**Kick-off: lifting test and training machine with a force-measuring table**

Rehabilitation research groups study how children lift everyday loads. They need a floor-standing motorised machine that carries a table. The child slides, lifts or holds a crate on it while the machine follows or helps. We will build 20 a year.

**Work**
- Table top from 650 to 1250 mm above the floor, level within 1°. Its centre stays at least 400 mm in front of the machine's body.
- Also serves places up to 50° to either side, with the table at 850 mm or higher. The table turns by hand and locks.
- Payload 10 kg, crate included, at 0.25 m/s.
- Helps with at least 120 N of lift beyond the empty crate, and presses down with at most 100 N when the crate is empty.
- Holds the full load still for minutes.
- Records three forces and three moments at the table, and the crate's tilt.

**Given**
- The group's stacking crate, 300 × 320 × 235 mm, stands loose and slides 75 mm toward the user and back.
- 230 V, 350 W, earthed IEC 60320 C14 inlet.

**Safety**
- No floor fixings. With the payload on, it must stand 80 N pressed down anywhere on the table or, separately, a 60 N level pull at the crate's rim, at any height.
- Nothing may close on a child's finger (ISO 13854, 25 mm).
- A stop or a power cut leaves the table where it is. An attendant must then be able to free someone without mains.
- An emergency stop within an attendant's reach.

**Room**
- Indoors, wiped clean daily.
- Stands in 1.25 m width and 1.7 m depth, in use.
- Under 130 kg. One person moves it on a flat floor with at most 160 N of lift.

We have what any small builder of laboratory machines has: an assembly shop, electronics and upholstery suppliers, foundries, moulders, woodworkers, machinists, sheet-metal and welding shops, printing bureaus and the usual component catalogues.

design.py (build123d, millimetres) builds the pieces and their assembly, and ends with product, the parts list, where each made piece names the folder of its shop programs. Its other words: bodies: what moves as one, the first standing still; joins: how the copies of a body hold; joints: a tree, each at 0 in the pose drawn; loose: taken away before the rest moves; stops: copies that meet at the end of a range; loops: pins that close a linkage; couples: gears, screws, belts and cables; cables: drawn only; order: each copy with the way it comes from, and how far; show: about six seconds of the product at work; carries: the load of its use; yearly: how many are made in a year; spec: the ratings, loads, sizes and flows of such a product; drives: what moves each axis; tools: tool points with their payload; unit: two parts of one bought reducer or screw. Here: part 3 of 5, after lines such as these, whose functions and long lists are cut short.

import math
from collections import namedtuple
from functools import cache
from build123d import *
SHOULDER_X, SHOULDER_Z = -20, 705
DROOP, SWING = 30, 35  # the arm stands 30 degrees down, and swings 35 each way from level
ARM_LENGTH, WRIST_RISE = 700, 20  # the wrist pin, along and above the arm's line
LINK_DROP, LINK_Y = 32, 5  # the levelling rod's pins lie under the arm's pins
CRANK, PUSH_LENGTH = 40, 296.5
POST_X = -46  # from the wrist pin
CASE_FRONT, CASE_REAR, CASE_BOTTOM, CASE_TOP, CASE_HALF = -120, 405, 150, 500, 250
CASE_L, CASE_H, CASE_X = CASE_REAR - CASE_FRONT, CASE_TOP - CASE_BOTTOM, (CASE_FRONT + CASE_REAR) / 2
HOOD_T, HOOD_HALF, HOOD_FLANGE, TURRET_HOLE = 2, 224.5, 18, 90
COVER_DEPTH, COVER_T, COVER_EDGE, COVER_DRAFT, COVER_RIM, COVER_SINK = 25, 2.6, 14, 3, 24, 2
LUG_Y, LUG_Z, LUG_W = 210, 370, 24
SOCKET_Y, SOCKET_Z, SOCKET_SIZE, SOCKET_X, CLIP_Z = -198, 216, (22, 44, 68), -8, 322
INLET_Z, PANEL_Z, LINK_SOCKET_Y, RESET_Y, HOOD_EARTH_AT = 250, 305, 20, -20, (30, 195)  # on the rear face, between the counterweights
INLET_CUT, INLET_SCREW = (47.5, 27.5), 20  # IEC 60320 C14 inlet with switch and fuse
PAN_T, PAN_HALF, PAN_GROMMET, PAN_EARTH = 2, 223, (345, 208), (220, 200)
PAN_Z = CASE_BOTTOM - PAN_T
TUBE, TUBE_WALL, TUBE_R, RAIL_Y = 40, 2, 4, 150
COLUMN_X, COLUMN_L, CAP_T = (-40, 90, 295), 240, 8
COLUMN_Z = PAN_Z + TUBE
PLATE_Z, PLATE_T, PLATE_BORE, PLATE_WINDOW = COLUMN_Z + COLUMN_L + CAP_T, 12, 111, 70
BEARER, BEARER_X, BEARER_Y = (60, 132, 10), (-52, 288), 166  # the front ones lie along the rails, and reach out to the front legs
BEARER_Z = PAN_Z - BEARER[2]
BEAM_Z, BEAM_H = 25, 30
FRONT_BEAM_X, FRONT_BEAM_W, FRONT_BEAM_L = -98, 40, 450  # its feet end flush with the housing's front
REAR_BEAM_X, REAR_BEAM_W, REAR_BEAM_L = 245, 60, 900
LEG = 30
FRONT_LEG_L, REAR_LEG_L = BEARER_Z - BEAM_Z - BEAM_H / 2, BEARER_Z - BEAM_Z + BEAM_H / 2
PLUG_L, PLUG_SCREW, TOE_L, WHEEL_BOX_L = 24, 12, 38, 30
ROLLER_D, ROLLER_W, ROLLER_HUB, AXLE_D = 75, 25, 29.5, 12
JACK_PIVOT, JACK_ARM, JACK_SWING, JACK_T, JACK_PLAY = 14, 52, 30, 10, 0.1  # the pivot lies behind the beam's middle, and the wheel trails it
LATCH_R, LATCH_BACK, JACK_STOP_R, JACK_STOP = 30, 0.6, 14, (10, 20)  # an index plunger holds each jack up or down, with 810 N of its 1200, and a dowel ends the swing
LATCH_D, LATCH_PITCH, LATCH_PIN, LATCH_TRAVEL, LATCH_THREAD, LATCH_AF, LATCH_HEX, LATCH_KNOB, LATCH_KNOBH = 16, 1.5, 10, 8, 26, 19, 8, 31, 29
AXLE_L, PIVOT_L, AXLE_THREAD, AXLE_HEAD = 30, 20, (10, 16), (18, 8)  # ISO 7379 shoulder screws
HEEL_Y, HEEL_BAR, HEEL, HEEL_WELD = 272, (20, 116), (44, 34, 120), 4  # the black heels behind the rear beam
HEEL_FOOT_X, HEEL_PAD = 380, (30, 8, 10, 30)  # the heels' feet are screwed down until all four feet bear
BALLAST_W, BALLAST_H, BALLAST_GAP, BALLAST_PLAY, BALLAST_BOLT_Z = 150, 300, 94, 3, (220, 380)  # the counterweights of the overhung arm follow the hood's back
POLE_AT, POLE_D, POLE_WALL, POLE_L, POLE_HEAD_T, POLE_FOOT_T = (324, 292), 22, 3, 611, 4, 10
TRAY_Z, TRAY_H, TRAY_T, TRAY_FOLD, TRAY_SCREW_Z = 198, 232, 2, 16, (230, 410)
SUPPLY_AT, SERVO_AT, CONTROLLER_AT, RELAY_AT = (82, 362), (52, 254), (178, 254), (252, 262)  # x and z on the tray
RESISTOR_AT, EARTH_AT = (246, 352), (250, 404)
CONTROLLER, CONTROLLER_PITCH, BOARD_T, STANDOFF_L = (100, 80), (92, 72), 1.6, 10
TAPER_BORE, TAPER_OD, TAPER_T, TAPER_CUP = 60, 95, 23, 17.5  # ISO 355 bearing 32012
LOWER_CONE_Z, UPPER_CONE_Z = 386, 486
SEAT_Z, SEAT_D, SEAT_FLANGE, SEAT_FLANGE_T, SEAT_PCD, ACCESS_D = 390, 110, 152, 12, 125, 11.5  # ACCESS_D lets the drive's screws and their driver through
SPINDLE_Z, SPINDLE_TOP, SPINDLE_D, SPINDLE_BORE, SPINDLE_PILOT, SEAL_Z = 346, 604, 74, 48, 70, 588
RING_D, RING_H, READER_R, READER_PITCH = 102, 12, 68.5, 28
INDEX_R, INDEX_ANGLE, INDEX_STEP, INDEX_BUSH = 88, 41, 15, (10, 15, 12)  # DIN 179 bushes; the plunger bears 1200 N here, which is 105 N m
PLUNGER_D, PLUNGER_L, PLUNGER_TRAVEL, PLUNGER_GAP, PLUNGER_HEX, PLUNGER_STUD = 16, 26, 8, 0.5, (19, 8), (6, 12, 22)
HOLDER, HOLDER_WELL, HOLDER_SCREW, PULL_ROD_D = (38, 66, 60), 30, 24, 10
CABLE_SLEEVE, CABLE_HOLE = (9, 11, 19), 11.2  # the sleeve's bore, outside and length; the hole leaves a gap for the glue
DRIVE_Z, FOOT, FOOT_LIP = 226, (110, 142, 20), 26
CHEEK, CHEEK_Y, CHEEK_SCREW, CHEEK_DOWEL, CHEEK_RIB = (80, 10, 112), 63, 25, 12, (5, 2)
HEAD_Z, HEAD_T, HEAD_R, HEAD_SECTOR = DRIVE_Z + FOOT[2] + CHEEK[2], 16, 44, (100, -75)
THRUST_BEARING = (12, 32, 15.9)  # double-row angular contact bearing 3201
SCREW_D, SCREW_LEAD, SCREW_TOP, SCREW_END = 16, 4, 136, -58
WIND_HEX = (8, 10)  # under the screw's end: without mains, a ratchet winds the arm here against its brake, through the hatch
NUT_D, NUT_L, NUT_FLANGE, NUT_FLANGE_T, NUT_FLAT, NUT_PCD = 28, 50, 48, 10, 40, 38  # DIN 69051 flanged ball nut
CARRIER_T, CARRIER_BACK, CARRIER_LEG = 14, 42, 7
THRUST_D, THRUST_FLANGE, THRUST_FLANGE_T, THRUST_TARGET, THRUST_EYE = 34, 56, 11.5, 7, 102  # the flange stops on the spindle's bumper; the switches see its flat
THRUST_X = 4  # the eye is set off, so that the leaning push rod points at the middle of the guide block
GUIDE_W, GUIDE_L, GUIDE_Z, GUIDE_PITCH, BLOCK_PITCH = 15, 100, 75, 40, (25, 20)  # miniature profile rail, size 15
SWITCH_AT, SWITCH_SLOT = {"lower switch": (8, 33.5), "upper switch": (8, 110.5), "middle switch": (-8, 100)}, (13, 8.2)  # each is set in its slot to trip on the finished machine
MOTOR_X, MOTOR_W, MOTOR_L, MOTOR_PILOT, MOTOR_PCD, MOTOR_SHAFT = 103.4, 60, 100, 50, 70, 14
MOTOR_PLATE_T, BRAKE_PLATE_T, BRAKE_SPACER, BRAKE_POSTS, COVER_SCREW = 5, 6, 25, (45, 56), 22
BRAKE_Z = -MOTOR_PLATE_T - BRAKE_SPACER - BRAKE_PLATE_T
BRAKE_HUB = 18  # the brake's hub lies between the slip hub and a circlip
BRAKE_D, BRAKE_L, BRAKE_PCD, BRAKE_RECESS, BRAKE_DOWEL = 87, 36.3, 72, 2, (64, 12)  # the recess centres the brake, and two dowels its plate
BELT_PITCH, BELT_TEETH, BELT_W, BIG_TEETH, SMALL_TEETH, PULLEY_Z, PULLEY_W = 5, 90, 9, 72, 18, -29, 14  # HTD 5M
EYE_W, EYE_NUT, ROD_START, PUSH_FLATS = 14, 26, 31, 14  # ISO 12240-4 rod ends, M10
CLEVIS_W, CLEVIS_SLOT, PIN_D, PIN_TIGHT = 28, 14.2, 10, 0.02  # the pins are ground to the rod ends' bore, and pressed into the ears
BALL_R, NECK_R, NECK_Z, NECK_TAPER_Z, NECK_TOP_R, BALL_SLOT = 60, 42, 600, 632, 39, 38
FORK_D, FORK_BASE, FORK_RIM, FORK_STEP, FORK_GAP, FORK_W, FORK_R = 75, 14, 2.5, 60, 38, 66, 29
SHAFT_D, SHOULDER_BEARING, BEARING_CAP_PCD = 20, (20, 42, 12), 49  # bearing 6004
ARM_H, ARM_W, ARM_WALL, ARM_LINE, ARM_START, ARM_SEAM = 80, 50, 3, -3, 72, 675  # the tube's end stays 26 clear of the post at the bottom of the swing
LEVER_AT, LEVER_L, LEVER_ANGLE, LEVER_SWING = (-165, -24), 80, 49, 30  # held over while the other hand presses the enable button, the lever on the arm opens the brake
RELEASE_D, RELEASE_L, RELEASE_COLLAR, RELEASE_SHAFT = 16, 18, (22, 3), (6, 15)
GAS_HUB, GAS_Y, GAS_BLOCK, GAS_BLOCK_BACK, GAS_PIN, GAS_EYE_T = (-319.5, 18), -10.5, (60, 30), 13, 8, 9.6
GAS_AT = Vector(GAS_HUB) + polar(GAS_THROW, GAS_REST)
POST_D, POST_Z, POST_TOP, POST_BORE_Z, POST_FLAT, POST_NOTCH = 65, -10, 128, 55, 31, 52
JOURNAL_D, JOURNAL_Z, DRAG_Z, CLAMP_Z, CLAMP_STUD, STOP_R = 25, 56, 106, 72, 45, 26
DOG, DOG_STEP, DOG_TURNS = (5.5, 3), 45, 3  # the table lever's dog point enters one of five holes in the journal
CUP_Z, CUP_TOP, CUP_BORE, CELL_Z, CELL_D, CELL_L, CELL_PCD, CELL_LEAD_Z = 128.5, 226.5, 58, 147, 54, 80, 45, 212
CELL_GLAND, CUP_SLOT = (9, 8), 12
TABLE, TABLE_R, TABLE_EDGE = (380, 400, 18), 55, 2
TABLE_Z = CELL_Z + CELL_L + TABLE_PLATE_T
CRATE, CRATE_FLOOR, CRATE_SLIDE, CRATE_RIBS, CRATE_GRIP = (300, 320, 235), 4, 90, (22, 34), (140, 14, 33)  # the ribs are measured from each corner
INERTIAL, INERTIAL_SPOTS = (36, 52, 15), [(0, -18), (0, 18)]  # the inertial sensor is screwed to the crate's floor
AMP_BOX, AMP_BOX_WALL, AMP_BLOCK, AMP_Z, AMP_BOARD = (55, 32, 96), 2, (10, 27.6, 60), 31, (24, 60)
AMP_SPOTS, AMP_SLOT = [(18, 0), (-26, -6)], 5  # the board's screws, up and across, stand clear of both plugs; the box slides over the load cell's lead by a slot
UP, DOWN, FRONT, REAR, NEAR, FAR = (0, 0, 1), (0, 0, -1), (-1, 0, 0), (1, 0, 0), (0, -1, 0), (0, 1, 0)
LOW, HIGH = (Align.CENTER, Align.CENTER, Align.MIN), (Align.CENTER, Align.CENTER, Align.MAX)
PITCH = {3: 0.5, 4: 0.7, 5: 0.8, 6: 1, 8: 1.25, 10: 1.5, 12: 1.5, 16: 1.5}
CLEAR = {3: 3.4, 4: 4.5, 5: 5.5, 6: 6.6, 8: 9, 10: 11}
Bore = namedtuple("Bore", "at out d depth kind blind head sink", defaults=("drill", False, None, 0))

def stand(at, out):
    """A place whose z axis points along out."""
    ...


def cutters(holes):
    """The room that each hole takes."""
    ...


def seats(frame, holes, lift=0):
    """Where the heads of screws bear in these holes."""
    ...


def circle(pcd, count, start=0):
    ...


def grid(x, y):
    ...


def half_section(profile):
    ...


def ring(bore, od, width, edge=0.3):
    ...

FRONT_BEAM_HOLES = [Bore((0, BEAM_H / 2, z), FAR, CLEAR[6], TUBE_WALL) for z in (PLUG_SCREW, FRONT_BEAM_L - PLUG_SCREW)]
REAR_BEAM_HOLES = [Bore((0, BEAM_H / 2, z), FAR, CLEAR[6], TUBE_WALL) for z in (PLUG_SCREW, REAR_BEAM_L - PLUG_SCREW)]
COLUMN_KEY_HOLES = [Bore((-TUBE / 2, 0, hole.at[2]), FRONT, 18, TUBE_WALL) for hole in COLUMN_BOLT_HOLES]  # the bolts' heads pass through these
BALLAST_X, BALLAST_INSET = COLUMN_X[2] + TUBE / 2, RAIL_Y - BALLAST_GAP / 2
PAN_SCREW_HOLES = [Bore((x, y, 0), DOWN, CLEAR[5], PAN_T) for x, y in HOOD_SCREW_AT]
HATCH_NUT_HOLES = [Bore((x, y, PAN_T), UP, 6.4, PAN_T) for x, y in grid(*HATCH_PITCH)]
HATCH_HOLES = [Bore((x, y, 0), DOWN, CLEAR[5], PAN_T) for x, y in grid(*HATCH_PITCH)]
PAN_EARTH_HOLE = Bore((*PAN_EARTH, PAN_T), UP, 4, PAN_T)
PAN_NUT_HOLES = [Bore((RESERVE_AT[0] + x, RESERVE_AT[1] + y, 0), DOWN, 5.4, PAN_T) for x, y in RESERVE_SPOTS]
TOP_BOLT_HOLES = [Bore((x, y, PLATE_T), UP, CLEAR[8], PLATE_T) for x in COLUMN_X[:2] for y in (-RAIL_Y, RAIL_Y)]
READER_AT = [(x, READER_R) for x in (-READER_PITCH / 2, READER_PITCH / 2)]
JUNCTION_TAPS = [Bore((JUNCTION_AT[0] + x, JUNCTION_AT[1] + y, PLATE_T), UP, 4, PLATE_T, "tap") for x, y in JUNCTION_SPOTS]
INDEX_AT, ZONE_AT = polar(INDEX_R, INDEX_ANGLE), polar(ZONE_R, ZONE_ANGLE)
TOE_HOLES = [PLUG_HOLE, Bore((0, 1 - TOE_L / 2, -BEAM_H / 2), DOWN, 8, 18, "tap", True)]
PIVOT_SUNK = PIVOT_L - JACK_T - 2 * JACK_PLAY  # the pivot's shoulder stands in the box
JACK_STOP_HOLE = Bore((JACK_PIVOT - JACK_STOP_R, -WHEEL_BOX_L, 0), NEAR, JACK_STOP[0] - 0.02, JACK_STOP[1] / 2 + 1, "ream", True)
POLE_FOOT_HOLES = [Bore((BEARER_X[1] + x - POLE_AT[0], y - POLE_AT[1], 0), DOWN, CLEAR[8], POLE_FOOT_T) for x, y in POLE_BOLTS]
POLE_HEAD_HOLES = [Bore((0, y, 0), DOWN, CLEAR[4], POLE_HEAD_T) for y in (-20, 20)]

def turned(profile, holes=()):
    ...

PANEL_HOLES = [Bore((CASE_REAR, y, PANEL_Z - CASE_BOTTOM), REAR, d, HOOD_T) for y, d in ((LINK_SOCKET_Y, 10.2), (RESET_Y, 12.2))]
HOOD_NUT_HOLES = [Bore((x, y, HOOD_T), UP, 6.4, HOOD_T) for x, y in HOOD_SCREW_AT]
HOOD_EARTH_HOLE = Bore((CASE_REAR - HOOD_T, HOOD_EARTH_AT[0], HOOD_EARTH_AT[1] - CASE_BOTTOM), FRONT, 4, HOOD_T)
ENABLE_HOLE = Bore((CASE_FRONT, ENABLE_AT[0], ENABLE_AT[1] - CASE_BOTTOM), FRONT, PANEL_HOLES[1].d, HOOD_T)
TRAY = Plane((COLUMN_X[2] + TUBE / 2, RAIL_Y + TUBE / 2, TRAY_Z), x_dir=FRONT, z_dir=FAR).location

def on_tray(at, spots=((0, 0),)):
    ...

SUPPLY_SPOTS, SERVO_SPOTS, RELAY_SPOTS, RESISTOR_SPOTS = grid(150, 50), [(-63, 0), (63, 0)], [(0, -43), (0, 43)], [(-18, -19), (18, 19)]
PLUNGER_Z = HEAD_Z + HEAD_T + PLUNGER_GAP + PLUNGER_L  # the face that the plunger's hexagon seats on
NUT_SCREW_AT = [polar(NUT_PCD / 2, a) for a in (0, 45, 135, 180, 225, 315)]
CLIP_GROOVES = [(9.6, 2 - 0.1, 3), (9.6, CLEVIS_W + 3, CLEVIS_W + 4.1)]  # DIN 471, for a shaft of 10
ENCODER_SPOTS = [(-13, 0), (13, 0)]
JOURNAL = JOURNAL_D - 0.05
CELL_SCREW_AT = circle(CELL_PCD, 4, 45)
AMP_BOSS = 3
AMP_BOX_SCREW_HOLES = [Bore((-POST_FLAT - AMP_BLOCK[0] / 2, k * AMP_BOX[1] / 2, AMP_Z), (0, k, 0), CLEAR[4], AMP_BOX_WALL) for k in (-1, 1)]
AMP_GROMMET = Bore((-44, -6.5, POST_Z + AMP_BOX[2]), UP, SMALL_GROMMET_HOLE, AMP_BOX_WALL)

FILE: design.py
def make_amplifier_box():
    reach, wide, high = AMP_BOX
    with BuildPart() as box:
        with Locations((-reach / 2, 0, POST_Z + high / 2)):
            Box(reach, wide, high)
            fillet(box.edges().group_by(Axis.X)[0] + box.edges().filter_by(Axis.X), 2.5)
            Box(reach - 2 * AMP_BOX_WALL, wide - 2 * AMP_BOX_WALL, high - 2 * AMP_BOX_WALL, mode=Mode.SUBTRACT)
        Cylinder(POST_D / 2 + 0.3, 3 * high, mode=Mode.SUBTRACT)
        with Locations(AMP_GROMMET.at):
            Box(reach, AMP_SLOT, 2 * AMP_BOX_WALL, align=(Align.MIN, Align.CENTER, Align.CENTER), mode=Mode.SUBTRACT)
        add(cutters(AMP_BOX_SCREW_HOLES + [AMP_GROMMET, Bore((-reach, 0, CLAMP_Z), FRONT, CLEAR[8], AMP_BOX_WALL)]), mode=Mode.SUBTRACT)
    return box.part


def make_amplifier_board():
    with BuildPart() as board:
        with BuildSketch():
            RectangleRounded(*AMP_BOARD[::-1], 2)
            with Locations(*AMP_SPOTS):
                Circle(1.6, mode=Mode.SUBTRACT)
        extrude(amount=BOARD_T)
    return board.part


# ================================================================ standard parts
HEADS = {"ISO4762": {3: (5.5, 3), 4: (7, 4), 5: (8.5, 5), 6: (10, 6), 8: (13, 8), 10: (16, 10)},
         "ISO7380": {3: (5.7, 1.65), 4: (7.6, 2.2), 5: (9.5, 2.75), 6: (10.5, 3.3), 8: (14, 4.4), 10: (17.5, 5.5)},
         "TAPPING": {2.9: (5.5, 2.4), 4.8: (9.1, 4)}}
NUTS = {"ISO4035": {8: (13, 4), 10: (16, 5), 16: (24, 8)}, "ISO4032": {4: (7, 3.2)}}
WASHERS = {4: (4.3, 9, 0.8), 5: (5.3, 10, 1), 10: (10.5, 20, 2)}
STANDARD = {
    "Plug screw": "ISO7380 M6x12", "Jack stop pin": "ISO2338 10x20", "Axle washer": "ISO7089 M10", "Ballast bolt": "ISO4762 M10x20", "Top plate bolt": "ISO4762 M8x20",
    "Junction screw": "ISO4762 M4x10", "Pole bolt": "ISO4762 M8x20", "Stop station screw": "ISO4762 M4x12", "Hatch nut": "CLINCH M5", "Hatch screw": "ISO7380 M5x8", "Hood nut": "CLINCH M5", "Hood screw": "ISO7380 M5x8",
    "Lug insert": "INSERT M5x8", "Cover screw": "ISO7380 M5x10",
    "Cap screw": "TAPPING 2.9x9.5", "Inlet screw": "TAPPING 2.9x9.5", "Tray screw": "TAPPING 4.8x13", "Supply screw": "ISO7380 M4x6", "Tray nut": "CLINCH M4", "Module screw": "ISO4762 M4x8", "Board standoff": "STANDOFF M3x10",
    "Board screw": "ISO7380 M3x6", "Earth stud": "STUD M4x12", "Earth washer": "ISO7089 M4", "Earth nut": "ISO4032 M4",
    "Pan nut": "CLINCH M4", "Reserve screw": "ISO4762 M4x8", "Holder screw": "ISO4762 M8x25", "Cheek dowel": "ISO2338 5x16", "Brake dowel": "ISO2338 6x50", "Anchor set screw": "ISO4026 M6x12",
    "Seat bolt": "ISO4762 M8x25", "Collar screw": "ISO4762 M4x10", "Reader screw": "ISO4762 M3x12", "Turret seal": "ORING 70x3", "Peg screw": "ISO4762 M8x30", "Head screw": "ISO4762 M6x20",
    "Foot screw": "ISO4762 M6x25", "Guide screw": "ISO4762 M3x12", "Carrier screw": "ISO4762 M3x10", "Ball nut screw": "ISO4762 M5x30", "Motor plate screw": "ISO4762 M5x16", "Motor washer": "ISO7089 M5",
    "Motor screw": "ISO4762 M5x14", "Pulley set screw": "ISO4026 M4x6", "Brake post screw": "ISO4762 M5x50", "Brake screw": "ISO4762 M4x40", "Switch nut": "ISO4035 M8x1", "Jack latch nut": "ISO4035 M16x1.5", "Jam nut": "ISO4035 M10",
    "Fork screw": "ISO4762 M6x25", "Bearing cap screw": "ISO7380 M3x10", "Encoder screw": "ISO7380 M3x8", "Encoder magnet": "MAGNET 6x3", "Ball half screw": "TAPPING 2.9x13",
    "Neck screw": "ISO7380 M4x10", "Arm collar screw": "ISO7380 M4x12", "Arm screw": "ISO7380 M6x16", "Nose screw": "ISO7380 M6x16",
    "Eye screw": "ISO7380 M10x25", "Post screw": "ISO4762 M8x30", "Amplifier block screw": "ISO4762 M4x12", "Amplifier board screw": "ISO7380 M3x6", "Amplifier box screw": "ISO7380 M4x8",
    "Load cell screw": "ISO10642 M5x30", "Table plate screw": "ISO10642 M5x16", "Table screw": "ISO4762 M6x20", "Inertial sensor screw": "ISO10642 M3x10"}


def hexagon(across_flats, height, z=0):
    with BuildSketch(Plane.XY.offset(z)) as flats:
        RegularPolygon(across_flats / 2, 6, major_radius=False)
    return extrude(flats.sketch, amount=height, mode=Mode.PRIVATE)


def screw(kind, d, length):
    across, high = HEADS[kind][d] if kind in HEADS else (2.24 * d, 0)
    shank = [(0, -length), (d, -length, 0.1 * d)]
    section = {"ISO4762": [(d, 0), (across, 0), (across, high, 0.08 * d), (0, high)],
               "ISO7380": [(d, 0), (across, 0), (across, 0.15 * high), (0.85 * across, 0.55 * high), (0.55 * across, high), (0, high)],
               "TAPPING": [(d, 0), (across, 0), (across, 0.55 * high), (0.65 * across, high), (0, high)],
               "ISO10642": [(d, (d - across) / 2), (across, 0), (0, 0)], "ISO4026": [(d, 0), (0, 0)]}[kind]
    with BuildPart() as piece:
        revolve(half_section(shank + section), Axis.Z)
        add(hexagon((0.8 if kind == "ISO4762" else 0.5 if kind == "ISO4026" else 0.6) * d, -0.55 * (high or 0.8 * d), z=high), mode=Mode.SUBTRACT)
    return piece.part


def nut(d, across_flats, height):
    with BuildPart() as piece:
        add(hexagon(across_flats, height))
        Cylinder(d / 2, height, align=LOW, mode=Mode.SUBTRACT)
    return piece.part


def dowel(d, length):
    return [(0, 0), (d, 0, 0.1 * d), (d, length, 0.1 * d), (0, length)]


@cache
def standard(name):
    """The standard part that goes by this name."""
    kind, size = STANDARD[name].split()
    d, length = ([float(n) for n in size.lstrip("M").split("x")] + [0])[:2]
    if kind in NUTS:
        return nut(d, *NUTS[kind][d])
    if kind == "ORING":
        with BuildPart() as seal:
            Torus((d + length) / 2, length / 2)
        return seal.part
    profiles = {"ISO7089": d in WASHERS and ring(*WASHERS[d], 0.1), "ISO2338": dowel(d, length), "MAGNET": [(0, 0), (d, 0), (d, length), (0, length)],
                "CLINCH": [(d, -0.9), (d + 1.4, -0.9), (d + 1.4, 0), (4.7 + 0.8 * d, 0), (4.7 + 0.8 * d, 2), (d, 2)], "INSERT": [(d, -length), (d + 1, -length), (d + 1, 0), (d, 0)],
                "STANDOFF": [(d, 0), (4.2, 0), (4.2, length), (d, length)], "STUD": [(0, 0), (d, 0), (d, length, 0.45), (0, length)]}
    return turned(profiles[kind]) if kind in profiles else screw(kind, d, length)


# ================================================================ bought units
def tapped(spots, z, out, d, depth):
    return [Bore((x, y, z), out, d, depth) for x, y in spots]

def threads(holes):
    return [{"male": False, "d": h.d, "pitch": PITCH[h.d], "from": list(h.at), "to": list(Vector(h.at) - Vector(h.out) * h.depth)} for h in holes]


def thread(d, start, end, male=True, pitch=0):
    return {"male": male, "d": d, "pitch": pitch or PITCH[d], "from": [0, 0, start], "to": [0, 0, end]}


def block(size, corner, holes=()):
    with BuildPart() as piece:
        with BuildSketch():
            RectangleRounded(*size[:2], corner)
        extrude(amount=size[2])
        if holes:
            add(cutters(holes), mode=Mode.SUBTRACT)
    return piece.part


@cache
def make_ring(bore, od, width):
    return turned(ring(bore, od, width, min(0.3, width / 5, (od - bore) / 8)))


def raceway(bearing):
    return bearing[0] + 0.32 * (bearing[1] - bearing[0])


def make_inner_ring(bearing):
    return make_ring(bearing[0], raceway(bearing), bearing[2])


def make_outer_ring(bearing):
    return make_ring(raceway(bearing) + 0.6, *bearing[1:])


@cache
def make_taper_cup():
    return turned([(82, 0), (TAPER_OD, 0, 1.2), (TAPER_OD, TAPER_CUP, 0.3), (89, TAPER_CUP)])


@cache
def make_taper_cone():
    return turned([(TAPER_BORE, 0, 0.5), (70, 0), (70, 2.5), (82.92, 2.5), (88.92, TAPER_CUP), (86, 20), (77, 20), (77, TAPER_T), (TAPER_BORE, TAPER_T, 0.3)])


TURRET_NUT, SHAFT_NUT, SCREW_NUT = (TAPER_BORE, 73, 80, 11), (SHAFT_D, 26, 32, 6), (THRUST_BEARING[0], 17, 22, 8)  # thread, face, outside, height


def make_locknut(d, face, od, height):
    """A slotted bearing nut, with its face on z = 0."""
    with BuildPart() as piece:
        revolve(half_section([(d, 0), (face, 0), (od, 2), (od, height, 0.4), (d, height)]), Axis.Z)
        with PolarLocations(od / 2, 4):
            Box(0.06 * od + 2, 0.06 * od + 2, height, align=LOW, mode=Mode.SUBTRACT)
    return piece.part


SPINDLE_KEY, MOTOR_KEY, SCREW_KEY = (6, 14, 3.5), (5, 14, 3), (3, 14, 1.8)  # DIN 6885: square, length, depth in the shaft
PULLEY_KEY_Z, BRAKE_KEY_Z, PULLEY_HUB, SCREW_STUB = PULLEY_Z + PULLEY_W / 2, BRAKE_Z - 10, 6, 10
BRAKE_CLIP_Z = BRAKE_Z - BRAKE_HUB - 1.1
SLIP_HUB, SLIP_SLEEVE = 26, 18


@cache
def make_key(size, length, depth):
    """It lies along z, with its underside on x = 0."""
    with BuildPart() as key:
        with BuildSketch(Plane.YZ):
            SlotOverall(length, size, rotation=90)
        extrude(amount=size)
    return key.part


def keyway(d, key, length):
    with BuildPart() as room:
        Cylinder(d / 2, length)
        Box(d / 2 + key[0] - key[2] + 0.2, key[0], length, align=(Align.MIN, Align.CENTER, Align.CENTER))
    return room.part


def make_ball_screw():
    with BuildPart() as piece:
        revolve(half_section([(0, SCREW_END), (SCREW_STUB, SCREW_END, 0.3), (SCREW_STUB, -SCREW_NUT[3] - 1), (THRUST_BEARING[0], -SCREW_NUT[3] - 1, 0.5), (THRUST_BEARING[0], THRUST_BEARING[2]),
                              (SCREW_D, THRUST_BEARING[2]), (SCREW_D, SCREW_TOP, 1), (0, SCREW_TOP)]), Axis.Z)
        with BuildSketch(Plane.XY.offset(BRAKE_CLIP_Z)):  # DIN 471 groove
            Circle(SCREW_STUB)
            Circle(CLIP_GROOVES[0][0] / 2, mode=Mode.SUBTRACT)
        extrude(amount=1.1, mode=Mode.SUBTRACT)
        with Locations(*[(SCREW_STUB / 2 - SCREW_KEY[2], 0, z) for z in (PULLEY_KEY_Z, BRAKE_KEY_Z)]):
            add(make_key(*SCREW_KEY), mode=Mode.SUBTRACT)
        add(hexagon(WIND_HEX[0], -WIND_HEX[1], z=SCREW_END))
    return piece.part


NUT_HOLES = tapped(NUT_SCREW_AT, 0, DOWN, CLEAR[5], NUT_FLANGE_T)


def make_ball_nut():
    with BuildPart() as piece:
        revolve(half_section([(SCREW_D, 0), (NUT_FLANGE, 0, 0.4), (NUT_FLANGE, NUT_FLANGE_T, 0.4), (NUT_D, NUT_FLANGE_T), (NUT_D, NUT_L, 0.8), (SCREW_D, NUT_L)]), Axis.Z)
        Box(NUT_FLANGE, NUT_FLAT, NUT_L, align=LOW, mode=Mode.INTERSECT)
        add(cutters(NUT_HOLES), mode=Mode.SUBTRACT)
    return piece.part


GUIDE, GUIDE_BLOCK, GUIDE_H = (GUIDE_W, GUIDE_L, 10), (32, 42.1, 12), 16
GUIDE_RAIL_HOLES = [Bore((0, k * GUIDE_PITCH, GUIDE[2]), UP, 3.5, GUIDE[2], head=(6, 4.5)) for k in (-1, 0, 1)]
GUIDE_BLOCK_THREADS = tapped(grid(*BLOCK_PITCH), GUIDE_H, UP, 3, 4)


def make_guide_rail():
    with BuildPart() as rail:
        Box(*GUIDE, align=LOW)
        with Locations((-GUIDE[0] / 2, 0, 7), (GUIDE[0] / 2, 0, 7)):
            Box(2, GUIDE_L, 2, mode=Mode.SUBTRACT)
        add(cutters(GUIDE_RAIL_HOLES), mode=Mode.SUBTRACT)
    return rail.part


def make_guide_block():
    with BuildPart() as piece:
        with Locations((0, 0, GUIDE_H)):
            Box(*GUIDE_BLOCK, align=HIGH)
        Box(GUIDE[0] + 0.06, GUIDE_L, GUIDE[2] + 0.05, align=LOW, mode=Mode.SUBTRACT)
        with Locations((-GUIDE[0] / 2, 0, 7), (GUIDE[0] / 2, 0, 7)):
            Box(1.9, GUIDE_BLOCK[1], 1.9)
        add(cutters(GUIDE_BLOCK_THREADS), mode=Mode.SUBTRACT)
    return piece.part


MOTOR_THREADS = tapped(circle(MOTOR_PCD, 4, 45), 0, DOWN, 5, 10)


def make_motor_stator():
    with BuildPart() as stator:
        with BuildSketch() as plan:
            Rectangle(MOTOR_W, MOTOR_W)
            chamfer(plan.vertices(), 3)
        extrude(amount=MOTOR_L)
        Cylinder(MOTOR_PILOT / 2, 3, align=HIGH)
        Cylinder(MOTOR_SHAFT / 2 + 0.03, 2 * MOTOR_L - 20, mode=Mode.SUBTRACT)
        add(cutters(MOTOR_THREADS), mode=Mode.SUBTRACT)
    return stator.part


def make_motor_rotor():
    with BuildPart() as rotor:
        revolve(half_section([(0, PULLEY_Z - 1), (MOTOR_SHAFT, PULLEY_Z - 1, 0.5), (MOTOR_SHAFT, MOTOR_L - 10.1), (0, MOTOR_L - 10.1)]), Axis.Z)
        with Locations((MOTOR_SHAFT / 2 - MOTOR_KEY[2], 0, PULLEY_KEY_Z)):
            add(make_key(*MOTOR_KEY), mode=Mode.SUBTRACT)
    return rotor.part


BELT_BACK, BELT_LAND, BELT_TOOTH, BELT_TOOTH_SUNK = 1.17, 0.57, 1.4, 1.1  # from the pitch line, but BELT_TOOTH is the tooth's radius


def pitch_radius(teeth):
    return teeth * BELT_PITCH / (2 * math.pi)


def pulley_thread(bore, hub=0):
    hub = hub or bore + 12
    return [Bore((0, hub / 2, PULLEY_W + PULLEY_HUB / 2), FAR, 4, (hub - bore) / 2 + 0.5)]


def toothed_wheel(teeth, bore):
    r = pitch_radius(teeth)
    with BuildPart() as wheel:
        with BuildSketch():
            Circle(r - BELT_LAND)
            with PolarLocations(r - BELT_TOOTH_SUNK, teeth):
                Circle(BELT_TOOTH + 0.2, mode=Mode.SUBTRACT)
            Circle(bore / 2, mode=Mode.SUBTRACT)
        extrude(amount=PULLEY_W)
    return wheel.part


def make_motor_pulley():
    with BuildPart() as pulley:
        add(toothed_wheel(SMALL_TEETH, MOTOR_SHAFT))
        with Locations((0, 0, 0), (0, 0, PULLEY_W - 1.5)):
            Cylinder(pitch_radius(SMALL_TEETH) + 2.5, 1.5, align=LOW)
        with Locations((0, 0, PULLEY_W)):
            Cylinder(MOTOR_SHAFT / 2 + 6, PULLEY_HUB, align=LOW)
        add([keyway(MOTOR_SHAFT, MOTOR_KEY, 4 * PULLEY_W), *cutters(pulley_thread(MOTOR_SHAFT))], mode=Mode.SUBTRACT)
    return pulley.part


def make_slip_hub():
    """Its flange, and its nut with linings and disc spring, grip the screw's pulley between them."""
    low, top = BRAKE_Z - PULLEY_Z, PULLEY_W + PULLEY_HUB
    with BuildPart() as hub:
        revolve(half_section([(0, low), (SLIP_HUB, low, 0.5), (SLIP_HUB, 0), (SLIP_SLEEVE, 0), (SLIP_SLEEVE, PULLEY_W), (SLIP_HUB, PULLEY_W), (SLIP_HUB, top, 0.5), (0, top)]), Axis.Z)
        add([keyway(SCREW_STUB, SCREW_KEY, 4 * PULLEY_W), *cutters(pulley_thread(SCREW_STUB, SLIP_HUB))], mode=Mode.SUBTRACT)
    return hub.part


def belt_line(outside):
    big, small = pitch_radius(BIG_TEETH) + outside, pitch_radius(SMALL_TEETH) + outside
    lean = math.degrees(math.acos((big - small) / MOTOR_X))
    (ax, ay), (bx, by) = polar(big, lean), polar(small, lean)
    with BuildLine() as line:
        ThreePointArc((-big, 0), (0, big), (ax, ay))
        Line((ax, ay), (MOTOR_X + bx, by))
        ThreePointArc((MOTOR_X + bx, by), (MOTOR_X + small, 0), (MOTOR_X + bx, -by))
        Line((MOTOR_X + bx, -by), (ax, -ay))
        ThreePointArc((ax, -ay), (0, -big), (-big, 0))
    return line.wire()


def make_belt():
    back, land, pitch_line = Face(belt_line(BELT_BACK)), Face(belt_line(-BELT_LAND)), belt_line(0)
    spots = [(pitch_line @ (k / BELT_TEETH), pitch_line % (k / BELT_TEETH)) for k in range(BELT_TEETH)]
    with BuildPart() as belt:
        with BuildSketch():
            add(back)
            add(land, mode=Mode.SUBTRACT)
            with Locations(*[at + way.cross(Vector(UP)) * BELT_TOOTH_SUNK for at, way in spots]):
                Circle(BELT_TOOTH)
        extrude(amount=BELT_W / 2, both=True)
    return belt.part


BRAKE_HOLES = [Bore((x, y, -BRAKE_L), DOWN, CLEAR[4], BRAKE_L, head=(8, 2)) for x, y in circle(BRAKE_PCD, 3, 90)]


def make_brake_body():
    return turned([(58, 0), (BRAKE_D, 0, 0.5), (BRAKE_D, -BRAKE_L, 1), (24.2, -BRAKE_L), (24.2, -7), (58, -7)], BRAKE_HOLES)


def make_brake_rotor():
    with BuildPart() as rotor:
        revolve(half_section([(0, -0.1), (56, -0.1), (56, -6.9), (24, -6.9), (24, -BRAKE_HUB), (0, -BRAKE_HUB)]), Axis.Z)
        add(keyway(SCREW_STUB, SCREW_KEY, 2 * BRAKE_L), mode=Mode.SUBTRACT)
    return rotor.part


EYE_BALL, EYE_D, EYE_T, EYE_STUD = 19.05, 28, 10.5, 48


@cache
def make_rod_end():
    """Its bore lies along y and its stud along z."""
    with BuildPart() as eye:
        Cylinder(EYE_D / 2, EYE_T, rotation=(90, 0, 0))
        fillet(eye.edges().filter_by(GeomType.CIRCLE), 1.5)
        revolve(half_section([(0, 11), (PIN_D, 11), (PIN_D, EYE_STUD, 1), (0, EYE_STUD)]), Axis.Z)
        Sphere(EYE_BALL / 2 + 0.03, rotation=(90, 0, 0), mode=Mode.SUBTRACT)
    return eye.part


@cache
def make_rod_end_ball():
    with BuildPart() as ball:
        Sphere(EYE_BALL / 2, rotation=(90, 0, 0))
        Box(EYE_BALL, EYE_W, EYE_BALL, mode=Mode.INTERSECT)
        Cylinder(PIN_D / 2, EYE_W, rotation=(90, 0, 0), mode=Mode.SUBTRACT)
    return ball.part


@cache
def make_circlip():
    with BuildPart() as clip:
        with BuildSketch():
            with Locations((0.3, 0)):
                Circle(6.3)
            with Locations((-6.3, 0)):
                RectangleRounded(3.4, 7, 1)
            Circle(CLIP_GROOVES[0][0] / 2, mode=Mode.SUBTRACT)
            Rectangle(10, 1, align=(Align.MAX, Align.CENTER), mode=Mode.SUBTRACT)
        extrude(amount=1)
    return clip.part


GAS_ROD, GAS_TUBE = (10, 235), (22, 20, 134)


def gas_eye(bore):
    with BuildPart() as eye:
        Cylinder(9, GAS_EYE_T, rotation=(90, 0, 0))
        Box(GAS_EYE_T, GAS_EYE_T, GAS_TUBE[1] + 1, align=LOW)
        Cylinder(bore / 2 + 0.05, GAS_EYE_T, rotation=(90, 0, 0), mode=Mode.SUBTRACT)
    return eye.part


def make_gas_rod():
    with BuildPart() as rod:
        add(gas_eye(PIN_D))
        with Locations((0, 0, GAS_TUBE[1])):
            Cylinder(GAS_ROD[0] / 2, GAS_ROD[1] - GAS_TUBE[1], align=LOW)
    return rod.part


def make_gas_tube():
    d, start, end = GAS_TUBE
    with BuildPart() as tube:
        add(gas_eye(GAS_PIN))
        revolve(half_section([(0, start), (d, start, 2), (d, end, 2), (GAS_ROD[0] + 0.1, end), (GAS_ROD[0] + 0.1, start + 10), (0, start + 10)]), Axis.Z)
    return tube.part


def make_lever(stem):
    """A lever with its hub on z = 0, its handle along x, and a stem of this section under it."""
    with BuildPart() as lever:
        with BuildSketch(Plane.XY.offset(8)):
            with Locations((LEVER_L / 2 - 4, 0)):
                SlotOverall(LEVER_L + 8, 17)
        extrude(amount=10)
        fillet(lever.edges().filter_by(Plane.XY), 3)
        revolve(half_section([*stem, (20, 0, 1), (22, 4), (22, 18.5, 2.5), (0, 18.5)]), Axis.Z)
    return lever.part


def make_arm_lever():
    d, long = RELEASE_SHAFT
    return make_lever([(0, -long), (d, -long), (d, 0)])


def make_table_lever():
    return make_lever([(0, -CLAMP_STUD - DOG[1]), (DOG[0], -CLAMP_STUD - DOG[1], 0.4), (DOG[0], -CLAMP_STUD), (8, -CLAMP_STUD, 0.4), (8, 0)])


def make_release_switch():
    collar, high = RELEASE_COLLAR
    bore, floor = RELEASE_SHAFT[0] + 0.06, high + 0.1 - RELEASE_SHAFT[1]
    return turned([(0, -RELEASE_L), (RELEASE_D, -RELEASE_L, 0.5), (RELEASE_D, 0), (collar, 0), (collar, high, 0.5), (bore, high), (bore, floor), (0, floor)])


def make_plunger_body():
    with BuildPart() as body:
        revolve(half_section([(0, -PLUNGER_L), (PLUNGER_D, -PLUNGER_L, 0.9), (PLUNGER_D, 0), (0, 0)]), Axis.Z)
        add(hexagon(*PLUNGER_HEX))
        Cylinder(INDEX_BUSH[0] / 2 + 0.01, 2 * PLUNGER_L, mode=Mode.SUBTRACT)
    return body.part


def make_plunger_pin():
    d, tip, (stud, start, end) = INDEX_BUSH[0] - 0.04, -PLUNGER_L - PLUNGER_TRAVEL, PLUNGER_STUD
    return turned([(0, tip), (d, tip, 0.8), (d, PLUNGER_HEX[1] + 0.1), (d + 3, PLUNGER_HEX[1] + 0.1), (d + 3, start), (stud, start), (stud, end, 0.5), (0, end)])


def make_latch_body():
    with BuildPart() as body:
        Cylinder(LATCH_D / 2, LATCH_THREAD, align=(Align.CENTER, Align.CENTER, Align.MAX))
        chamfer(body.edges().group_by(Axis.Z)[0], 0.6 * LATCH_PITCH)
        with BuildSketch():
            RegularPolygon(LATCH_AF / 2, 6, major_radius=False)
        extrude(amount=LATCH_HEX)
        Cylinder(LATCH_PIN / 2 + 0.03, 4 * LATCH_THREAD, mode=Mode.SUBTRACT)
    return body.part


def make_latch_plunger():
    low, r = LATCH_HEX + 0.3, LATCH_KNOB / 2  # the knob's underside
    with BuildPart() as plunger:
        with Locations((0, 0, -LATCH_THREAD - LATCH_TRAVEL)):
            Cylinder(LATCH_PIN / 2, LATCH_THREAD + LATCH_TRAVEL + low + 1, align=(Align.CENTER, Align.CENTER, Align.MIN))
        chamfer(plunger.edges().group_by(Axis.Z)[0], 0.08 * LATCH_PIN)
        with BuildSketch(Plane.XZ):
            with BuildLine():
                neck = Spline((0.62 * r, low), (0.94 * r, low + 0.55 * LATCH_KNOBH), tangents=((-0.1, 1), (1, 0.9)))
                rim = ThreePointArc(neck @ 1, (r, low + 0.65 * LATCH_KNOBH), (0.93 * r, low + 0.76 * LATCH_KNOBH))
                crown = Spline(rim @ 1, (0, low + LATCH_KNOBH), tangents=((-0.6, 0.5), (-1, 0)))
                Polyline(crown @ 1, (0, low), neck @ 0)
            make_face()
        revolve(axis=Axis.Z)
    return plunger.part


SHOULDER_NECK = 3


@cache
def make_shoulder_screw(d, length, stud, head):
    """ISO 7379, with its shoulder on z = 0."""
    (m, long), (wide, high) = stud, head
    neck = m - 1.4 * PITCH[m]
    with BuildPart() as piece:
        revolve(half_section([(0, -long), (m, -long, 0.75), (m, -SHOULDER_NECK), (neck, -SHOULDER_NECK), (neck, 0), (d, 0, 0.3), (d, length), (wide, length), (wide, length + high, 0.6), (0, length + high)]), Axis.Z)
        add(hexagon(d / 2, -0.6 * high, z=length + high), mode=Mode.SUBTRACT)
    return piece.part


def stud_foot(d, height, stud, length):
    """A rubber cylinder under z = 0 with a stud above it."""
    return turned([(0, -height), (d, -height, 0.08 * d), (d, 0), (stud, 0), (stud, length, 0.5), (0, length)])


FOOT_PAD = (44, BEAM_Z - BEAM_H / 2, 8, 14)


@cache
def make_roller():
    boss, web, rim, bore = 24, 5, ROLLER_D - 18, AXLE_D + 0.1
    side = [(bore, ROLLER_HUB / 2), (boss, ROLLER_HUB / 2, 0.5), (boss, web), (rim, web), (rim, ROLLER_W / 2), (ROLLER_D, ROLLER_W / 2, 3)]
    return turned(side + [(d, -z, *edge) for d, z, *edge in side[::-1]])


@cache
def make_heel_foot():
    with BuildPart() as foot:
        add(stud_foot(*HEEL_PAD))
        add(hexagon(5, -5, z=HEEL_PAD[3]), mode=Mode.SUBTRACT)
    return foot.part


@cache
def make_grommet(hole):
    return turned([(hole - 4, 1.5), (hole + 3, 1.5, 0.6), (hole + 3, 0), (hole, 0), (hole, -HOOD_T), (hole + 2, -HOOD_T), (hole + 2, -HOOD_T - 1.5, 0.8), (hole - 4, -HOOD_T - 1.5)])


def make_blank_plug(hole):
    """A grommet without a bore."""
    return turned([(0, 1.5), (hole + 3, 1.5, 0.6), (hole + 3, 0), (hole, 0), (hole, -PAN_T), (hole + 2, -PAN_T), (hole + 2, -PAN_T - 1.5, 0.8), (0, -PAN_T - 1.5)])


def make_split_grommet(hole):
    """It is slit along x, and goes round a lead that has its plug on."""
    with BuildPart() as grommet:
        add(make_grommet(hole))
        Box(hole, 0.3, hole, align=(Align.MIN, Align.CENTER, Align.CENTER), mode=Mode.SUBTRACT)
    return grommet.part


STATION_W, STATION_Z, STOP_TRAVEL = 72, (12, 49, 67, 90), 5  # the tops of base, lid, collar and head
STATION_THREADS = tapped([h.at[:2] for h in POLE_HEAD_HOLES], 0, DOWN, 4, 10)


def make_station_base():
    return block((STATION_W - 4, STATION_W - 4, STATION_Z[0]), 20, STATION_THREADS)


def make_station_lid():
    with BuildPart() as lid:
        with BuildSketch(Plane.XY.offset(STATION_Z[0])):
            RectangleRounded(STATION_W, STATION_W, 22)
        extrude(amount=STATION_Z[1] - STATION_Z[0])
        fillet(lid.edges().group_by(Axis.Z)[-1], 6)
        revolve(half_section([(0, STATION_Z[1]), (38, STATION_Z[1]), (36, STATION_Z[2], 1), (0, STATION_Z[2])]), Axis.Z)
        with Locations((0, 0, STATION_Z[2])):
            Cylinder(11.1, 15 + STOP_TRAVEL, align=HIGH, mode=Mode.SUBTRACT)
    return lid.part


def make_stop_head():
    with BuildPart() as head:
        revolve(half_section([(0, STATION_Z[2] - 15), (22, STATION_Z[2] - 15), (22, STATION_Z[2] + STOP_TRAVEL), (40, STATION_Z[2] + STOP_TRAVEL), (40, STATION_Z[3]), (0, STATION_Z[3])]), Axis.Z)
        fillet(head.edges().group_by(Axis.Z)[-1], 5)
    return head.part


INLET_FLANGE, INLET_DEPTH = (51.5, 50, 3), 24
INLET_FLANGE_HOLES = tapped([(0, -INLET_SCREW), (0, INLET_SCREW)], INLET_FLANGE[2], UP, 3.2, INLET_FLANGE[2])


def make_inlet():
    with BuildPart() as inlet:
        add(block(INLET_FLANGE, 6, INLET_FLANGE_HOLES))
        with BuildSketch():
            RectangleRounded(INLET_CUT[0] - 0.4, INLET_CUT[1] - 0.4, 1.5)
        extrude(amount=-INLET_DEPTH)
        with Locations((-10, 0, INLET_FLANGE[2])):
            Box(16.4, 24.4, 17, align=HIGH, mode=Mode.SUBTRACT)
        with Locations((15, 0, INLET_FLANGE[2])):
            Box(11, 19, 3, align=LOW)
    return inlet.part


def make_mains_plug():
    with BuildPart() as plug:
        Box(16, 24, 17, align=HIGH)
        add(block((22, 30, 34), 4))
    return plug.part


@cache
def make_socket():
    return turned([(0, -12), (10, -12, 0.4), (10, 0), (13, 0), (13, 3, 0.4), (8, 3), (8, 9, 0.3), (0, 9)])


@cache
def make_plug():
    return turned([(8, 3), (10, 3, 0.4), (10, 24), (7, 34), (0, 34), (0, 9), (8, 9)])


@cache
def make_push_button():
    return turned([(0, -20), (10, -20), (10, -12), (12, -12), (12, 0), (14, 0), (14, 1.5, 0.5), (8, 1.5), (8, 3, 0.4), (0, 3)])


SUPPLY, SERVO, RELAY, RESISTOR, JUNCTION, RESERVE, ARM_SOCKETS = (215, 115, 30), (116, 76, 34), (40, 76, 45), (65, 27, 25), (24, 40, 16), (60, 96, 45), (16, 20, 8)
SUPPLY_THREADS = tapped(SUPPLY_SPOTS, 0, DOWN, 4, 5)
MODULE_FLANGE = 3


def make_supply():
    with BuildPart() as supply:
        add(block(SUPPLY, 1, SUPPLY_THREADS))
        with Locations((-SUPPLY[0] / 2, 0, 16)):  # the terminals lie on this step
            Box(30, SUPPLY[1], SUPPLY[2], align=LOW, mode=Mode.SUBTRACT)
    return supply.part


def make_module(size, spots):
    """An electrical unit on a mounting flange."""
    with BuildPart() as module:
        add(block(size, 2))
        add(block((max(size[0], 2 * abs(spots[0][0]) + 9), max(size[1], 2 * abs(spots[0][1]) + 9), MODULE_FLANGE), 2, tapped(spots, MODULE_FLANGE, UP, CLEAR[4], MODULE_FLANGE)))
    return module.part


@cache
def make_ring_terminal():
    with BuildPart() as lug:
        with BuildSketch():
            Circle(4)
            Rectangle(17, 4, align=(Align.MIN, Align.CENTER))
            Circle(2.15, mode=Mode.SUBTRACT)
        extrude(amount=0.8)
        with Locations((13, 0, 0)):
            Box(8, 4, 4, align=LOW)
    return lug.part


SWITCH_L, SWITCH_TIP, READER, READER_POST = 55, NUT_FLAT / 2 + 1.5, (36, 22, 10), PLATE_Z - LOWER_CONE_Z
READER_HOLES = [Bore((x, 5.5, 0), DOWN, CLEAR[3], READER[2], head=(6, 3.2)) for x, y in READER_AT]
ENCODER_HOLES = tapped(ENCODER_SPOTS, 5, UP, CLEAR[3], 5)
CELL_THREADS = tapped(CELL_SCREW_AT, 0, DOWN, 5, 13) + tapped(CELL_SCREW_AT, CELL_L, UP, 5, 10)
DRAG_L = (POST_D - JOURNAL) / 2 + 1


def make_encoder_ring():
    return turned([(TAPER_BORE, 0, 0.3), (72, 0), (72, 2), (RING_D, 2), (RING_D, RING_H - 2), (72, RING_H - 2), (72, RING_H), (TAPER_BORE, RING_H, 0.3)])


@cache
def make_reader_post():
    with BuildPart() as post:
        add(hexagon(5.5, -READER_POST))
        Cylinder(1.5, 6, align=LOW)
        add(cutters([Bore((0, 0, -READER_POST), DOWN, 3, 8)]), mode=Mode.SUBTRACT)
    return post.part


def make_drag_knob():
    return turned([(0, -DRAG_L), (4, -DRAG_L, 0.3), (4, 2 - DRAG_L), (6, 2 - DRAG_L, 0.4), (6, 0), (16, 0, 0.5), (16, 5, 1.5), (0, 5)])


def make_cable_sleeve():
    bore, d, length = CABLE_SLEEVE
    return turned([(bore, -length, 0.3), (d, -length, 0.3), (d, 0), (d + 3, 0), (d + 3, 1.5), (bore, 1.5, 0.8)])


def make_load_cell():
    with BuildPart() as cell:
        revolve(half_section([(0, 0), (CELL_D, 0, 0.5), (CELL_D, 14), (CELL_D - 4, 14), (CELL_D - 4, CELL_L - 22), (CELL_D, CELL_L - 22), (CELL_D, CELL_L, 0.5), (0, CELL_L)]), Axis.Z)
        with Locations(stand((0, 0, CELL_LEAD_Z - CELL_Z), FRONT)):  # the lead's gland
            Cylinder(CELL_GLAND[0] / 2, CELL_D / 2 + CELL_GLAND[1], align=LOW)
        add(cutters(CELL_THREADS), mode=Mode.SUBTRACT)
    return cell.part


@cache
def make_flanged_bush(bore, od, length, flange):
    """Its flange stands on z = 0; the bore is as it is after pressing in."""
    wall = (od - bore) / 2
    return turned([(bore + 0.04, wall - length), (od, wall - length, 0.4), (od, 0), (flange, 0), (flange, wall), (bore + 0.04, wall, 0.5)])


@cache
def make_wood_insert():
    return turned([(6, -13), (12, -13, 1.5), (12, 0), (6, 0)])


CRATE_HOLES = [Bore((x, y, 0), DOWN, CLEAR[3], CRATE_FLOOR, sink=7.2) for x, y in INERTIAL_SPOTS]
INERTIAL_THREADS = tapped(INERTIAL_SPOTS, 0, DOWN, 3, 8)


def make_crate():
    long, wide, high = CRATE
    with BuildPart() as crate:
        with BuildSketch():
            RectangleRounded(long - 14, wide - 14, 10)
        extrude(amount=high)
        for z, band in ((6, 10), (high - 24, 24)):  # the foot band and the stacking rim
            with BuildSketch(Plane.XY.offset(z)):
                RectangleRounded(long, wide, 12)
            extrude(amount=band)
        with BuildSketch(Plane.XY.offset(6)):  # corner posts and ribs
            with GridLocations(long - 18, wide - 18, 2, 2):
                RectangleRounded(18, 18, 8)
            for rib in CRATE_RIBS:
                with GridLocations(long - 2 * rib, 0, 2, 1):
                    Rectangle(3, wide)
                with GridLocations(0, wide - 2 * rib, 1, 2):
                    Rectangle(long, 3)
            RectangleRounded(long, wide, 12, mode=Mode.INTERSECT)
        extrude(amount=high - 6)
        with Locations((0, 0, 26)):  # label ledges
            Box(50, wide - 4, 5)
        with BuildSketch(Plane.XY.offset(CRATE_FLOOR)):
            RectangleRounded(long - 20, wide - 20, 7)
        extrude(amount=high, mode=Mode.SUBTRACT)
        with Locations(*[(0, k * (wide / 2 - 16), high) for k in (-1, 1)]):  # grips
            Box(*CRATE_GRIP, align=HIGH)
        with Locations(*[(0, k * (wide / 2 - 8), high - 24) for k in (-1, 1)]):
            Box(112, 24, 12, mode=Mode.SUBTRACT)
        add(cutters(CRATE_HOLES), mode=Mode.SUBTRACT)
    return crate.part


# ================================================================ places
def place(at, y, z):
    return Plane(at, x_dir=Vector(y).cross(Vector(z)), z_dir=z).location


def toward(a, b):
    """A place at a whose z axis points at b and whose y axis lies across the machine."""
    return place(a, FAR, (b - a).normalized())


def point(frame, *at):
    return (frame * Pos(*at)).position


def across(frame, *ys):
    """Places on the frame's y axis whose z axis points along it."""
    return [frame * stand((0, y, 0), FAR) for y in ys]


def on_jacks(x, out):
    """A place on each jack, so far out from its wheel box, whose z axis points outward."""
    return [at * stand((x, k * out, 0), (0, k, 0)) for at, k in zip(JACKS, SIDES)]


SIDES, FLIP, WORLD = (-1, 1), Rot(180, 0, 0), Pos()
PAN, HOOD, TOP, SEAT = Pos(0, 0, PAN_Z), Pos(0, 0, CASE_BOTTOM), Pos(0, 0, PLATE_Z), Pos(0, 0, SEAT_Z)
FRONT_BEAM, REAR_BEAM = (place((x, -length / 2, BEAM_Z), DOWN, FAR) for x, length in ((FRONT_BEAM_X, FRONT_BEAM_L), (REAR_BEAM_X, REAR_BEAM_L)))
TOES = [Pos(FRONT_BEAM_X, k * FRONT_BEAM_L / 2, BEAM_Z) * Rot(0, 0, 90 + 90 * k) for k in SIDES]
WHEEL_BOXES = [Pos(REAR_BEAM_X, k * REAR_BEAM_L / 2, BEAM_Z) * Rot(90 + 90 * k, 0, 0) for k in SIDES]
JACKS = [Pos(REAR_BEAM_X + JACK_PIVOT, k * (REAR_BEAM_L / 2 + WHEEL_BOX_L), BEAM_Z) * Rot(0, -JACK_SWING / 2, 0) for k in SIDES]
JACK_FACE = JACK_PLAY + JACK_T
COLUMNS = [Pos(x, k * RAIL_Y, COLUMN_Z) for x in COLUMN_X for k in SIDES]
HEELS = [place((REAR_BEAM_X + REAR_BEAM_W / 2, k * HEEL_Y, BEAM_Z), UP, REAR) for k in SIDES]
POLE = Pos(*POLE_AT, BEARER_Z)
STATION = POLE * Pos(0, 0, POLE_L + POLE_HEAD_T)
LUGS = [place((x, k * LUG_Y, z), (0, k, 0), way) for k in SIDES for x, z, way in ((CASE_X, CASE_BOTTOM, UP), (CASE_FRONT + HOOD_T, LUG_Z, REAR), (CASE_REAR - HOOD_T, LUG_Z, FRONT))]
SOCKET_BOX, INLET = Pos(CASE_FRONT, SOCKET_Y, SOCKET_Z), place((CASE_REAR, 0, INLET_Z), UP, REAR)
SOCKETS = [SOCKET_BOX * Pos(SOCKET_X, 0, SOCKET_SIZE[2] / 2), seats(HOOD, PANEL_HOLES)[0]]
RESET, ENABLE = seats(HOOD, [PANEL_HOLES[1], ENABLE_HOLE])
SUPPLY_PLACE, SERVO_PLACE, RELAY_PLACE, RESISTOR_PLACE, EARTH = (TRAY * Pos(*on_tray(at)[0], TRAY_T) for at in (SUPPLY_AT, SERVO_AT, RELAY_AT, RESISTOR_AT, EARTH_AT))
EARTHS = [EARTH * Rot(0, 0, 180), HOOD * place(HOOD_EARTH_HOLE.at, NEAR, FRONT) * Rot(0, 0, 180), *seats(PAN, [PAN_EARTH_HOLE])]  # tray, hood and frame; paint is masked round each stud
CONTROLLER_PLACE = TRAY * Pos(*on_tray(CONTROLLER_AT)[0], STANDOFF_L)
TAPERS = [Pos(0, 0, LOWER_CONE_Z + TAPER_T) * FLIP, Pos(0, 0, UPPER_CONE_Z - TAPER_T)]
READER_PLACE = Pos(0, READER_R - 5.5, LOWER_CONE_Z - READER[2])
HOLDER_PLACE, PLUNGER = (Pos(*INDEX_AT, z) * Rot(0, 0, INDEX_ANGLE) for z in (PLATE_Z - HOLDER[2], PLUNGER_Z))
ZONE_SWITCH = Pos(*ZONE_AT, HEAD_Z + HEAD_T + 1.5)

DRIVE, HEAD, FORK, BALL = Pos(0, 0, DRIVE_Z), Pos(0, 0, HEAD_Z), Pos(0, 0, SPINDLE_TOP), Pos(0, 0, SHOULDER_Z)
MOTOR, BRAKE = DRIVE * Pos(MOTOR_X, 0, 0), DRIVE * Pos(0, 0, BRAKE_Z)
MOTOR_PLATE, BRAKE_PLATE = DRIVE * Pos(0, 0, -MOTOR_PLATE_T), BRAKE * Pos(0, 0, -BRAKE_RECESS)
GUIDE_CHEEK = DRIVE * Pos(0, CHEEK_Y, FOOT[2])
SHOULDER = Pos(SHOULDER_X, 0, SHOULDER_Z)
ANCHOR = SHOULDER * Pos(0, 0, -LINK_DROP)
CAPS = [place((SHOULDER_X, k * FORK_W / 2, SHOULDER_Z), UP, (0, k, 0)) for k in SIDES]
ARM = SHOULDER * Rot(0, -DROOP, 0)
LINK = ANCHOR * Rot(0, math.degrees(math.atan2(WRIST_RISE, ARM_LENGTH)) - DROOP, 0)

ARM_TUBE = ARM * place((-ARM_START, 0, ARM_LINE), UP, FRONT)
NOSE = ARM * Pos(-ARM_LENGTH, 0, WRIST_RISE)
WRIST = Pos(NOSE.position)
POST = WRIST * Pos(POST_X, 0, 0)
TABLE_PLATE_PLACE, TABLE_PLACE = POST * Pos(0, 0, CELL_Z + CELL_L), POST * Pos(0, 0, TABLE_Z)
CRATE_PLACE = TABLE_PLACE * Pos(0, 0, TABLE[2])
AMP_PLACE = POST * Pos(-POST_FLAT, 0, AMP_Z)
AMP_BOARD_PLACE = AMP_PLACE * place((-AMP_BLOCK[0] - AMP_BOSS, 0, 0), FAR, FRONT)

CRANK_PIN = point(ARM, CRANK, 0, 0)
THRUST_PIN = Vector(THRUST_X, 0, CRANK_PIN.Z - math.sqrt(PUSH_LENGTH**2 - (CRANK_PIN.X - THRUST_X) ** 2))
THRUST = Pos(THRUST_PIN) * Pos(-THRUST_X, 0, -THRUST_EYE)
CARRIER = THRUST * Pos(0, 0, -CARRIER_T)
BALL_NUT = CARRIER * Pos(0, 0, -NUT_FLANGE_T)
GUIDE_PLACE, GUIDE_BLOCK_PLACE = (place((0, CHEEK_Y - CHEEK[1] / 2, z), UP, NEAR) for z in (DRIVE_Z + GUIDE_Z, CARRIER.position.Z + CARRIER_T / 2))
LINK_START, LINK_END = point(ANCHOR, 0, LINK_Y, 0), point(WRIST, 0, LINK_Y, -LINK_DROP)
GAS_START, GAS_END = point(ANCHOR, 0, GAS_Y, 0), point(ARM, GAS_AT.X, GAS_Y, GAS_AT.Y)
SPRING_BLOCK = ARM * Pos(GAS_HUB[0], 0, GAS_HUB[1])
EYES = [toward(THRUST_PIN, CRANK_PIN), toward(CRANK_PIN, THRUST_PIN), toward(LINK_START, LINK_END), toward(LINK_END, LINK_START)]
CLEVIS_PINS = [across(Pos(at), -CLEVIS_W / 2 - 3)[0] for at in (THRUST_PIN, CRANK_PIN)]
SWITCHES = [stand((x, -SWITCH_TIP, DRIVE_Z + z), NEAR) for x, z in SWITCH_AT.values()]
ARM_SOCKETS_PLACE = place((10, FORK_GAP / 2, NECK_TAPER_Z + 6), UP, NEAR)
RELEASE = ARM * stand((LEVER_AT[0], -ARM_W / 2, LEVER_AT[1]), NEAR)
ARM_LEVER = RELEASE * Pos(0, 0, RELEASE_COLLAR[1] + 0.2) * Rot(0, 0, LEVER_ANGLE - 90)
TABLE_LEVER = POST * place((-JOURNAL / 2 - CLAMP_STUD, 0, CLAMP_Z), NEAR, FRONT)

AT = {
    "Bearer": [Pos(BEARER_X[0], k * RAIL_Y, BEARER_Z) * Rot(0, 0, -90) for k in SIDES] + [Pos(BEARER_X[1], k * BEARER_Y, BEARER_Z) * Rot(0, 0, 90 - 90 * k) for k in SIDES],
    "Rail": [place((COLUMN_X[0] - TUBE / 2, k * RAIL_Y, PAN_Z + TUBE / 2), UP, REAR) for k in SIDES],
    "Column": COLUMNS,
    "Column cap": [at * Pos(0, 0, COLUMN_L) for at in COLUMNS[:4]],
    "Front leg": [Pos(FRONT_BEAM_X, k * RAIL_Y, BEARER_Z - FRONT_LEG_L) for k in SIDES],
    "Rear leg": [Pos(REAR_BEAM_X + (REAR_BEAM_W + LEG) / 2, k * RAIL_Y, BEARER_Z - REAR_LEG_L) for k in SIDES],
    "Toe": TOES,
    "Wheel box": WHEEL_BOXES,
    "Rubber foot": [at * Pos(TOE_HOLES[1].at) for at in TOES],
    "Heel bar": [at * Pos(0, 0, -REAR_BEAM_W) for at in HEELS],
    "Heel cover": [at * Pos(0, 0, HEEL_WELD) for at in HEELS],
    "Heel foot": [Pos(HEEL_FOOT_X, k * HEEL_Y, HEEL_PAD[1]) for k in SIDES],
    "Jack stop pin": [seats(at, [JACK_STOP_HOLE], -JACK_STOP[1] / 2)[0] for at in WHEEL_BOXES],
    "Jack lever": [at * place((0, k * (JACK_PLAY + JACK_T / 2) + JACK_T / 2, 0), UP, NEAR) for at, k in zip(JACKS, SIDES)],
    "Jack pivot": on_jacks(0, -PIVOT_SUNK),
    "Jack latch body": on_jacks(-LATCH_R, LATCH_BACK + LATCH_THREAD),
    "Jack latch pin": on_jacks(-LATCH_R, LATCH_BACK + LATCH_THREAD),
    "Jack latch nut": on_jacks(-LATCH_R, JACK_FACE),
    "Axle washer": on_jacks(JACK_ARM, JACK_FACE),
    "Roller": on_jacks(JACK_ARM, JACK_FACE + WASHERS[10][2] + AXLE_L / 2),
    "Roller axle": on_jacks(JACK_ARM, JACK_FACE + WASHERS[10][2]),
    "Plug screw": seats(FRONT_BEAM, FRONT_BEAM_HOLES) + seats(REAR_BEAM, REAR_BEAM_HOLES),
    "Ballast": [place((BALLAST_X, y, CASE_BOTTOM), UP, NEAR) for y in (-BALLAST_GAP / 2, BALLAST_GAP / 2 + BALLAST_W)],
    "Ballast bolt": [seat for at in COLUMNS[4:] for seat in seats(at, COLUMN_KEY_HOLES, TUBE_WALL - TUBE)],
    "Top plate bolt": seats(TOP, TOP_BOLT_HOLES),
    "Junction screw": seats(TOP, JUNCTION_TAPS, MODULE_FLANGE),
    "Pole bolt": seats(POLE * Pos(0, 0, -POLE_FOOT_T), POLE_FOOT_HOLES),
    "Stop station screw": seats(POLE * Pos(0, 0, POLE_L), POLE_HEAD_HOLES),
    "Hatch nut": seats(PAN, HATCH_NUT_HOLES),
    "Pan nut": seats(PAN, PAN_NUT_HOLES),
    "Reserve screw": [at * FLIP * Pos(0, 0, PAN_T + MODULE_FLANGE) for at in seats(PAN, PAN_NUT_HOLES)],
    "Hatch screw": seats(PAN * Pos(0, 0, -PAN_T), HATCH_HOLES),
    "Hood nut": seats(HOOD, HOOD_NUT_HOLES),
    "Hood screw": seats(PAN, PAN_SCREW_HOLES),
    "Side cover": [place((CASE_X, k * (CASE_HALF - COVER_DEPTH), CASE_BOTTOM), UP, (0, k, 0)) for k in SIDES],
    "Cover lug": LUGS,
    "Lug insert": [at * FLIP for at in LUGS],
    "Cover screw": [at * FLIP * Pos(0, 0, HOOD_T) for at in LUGS],
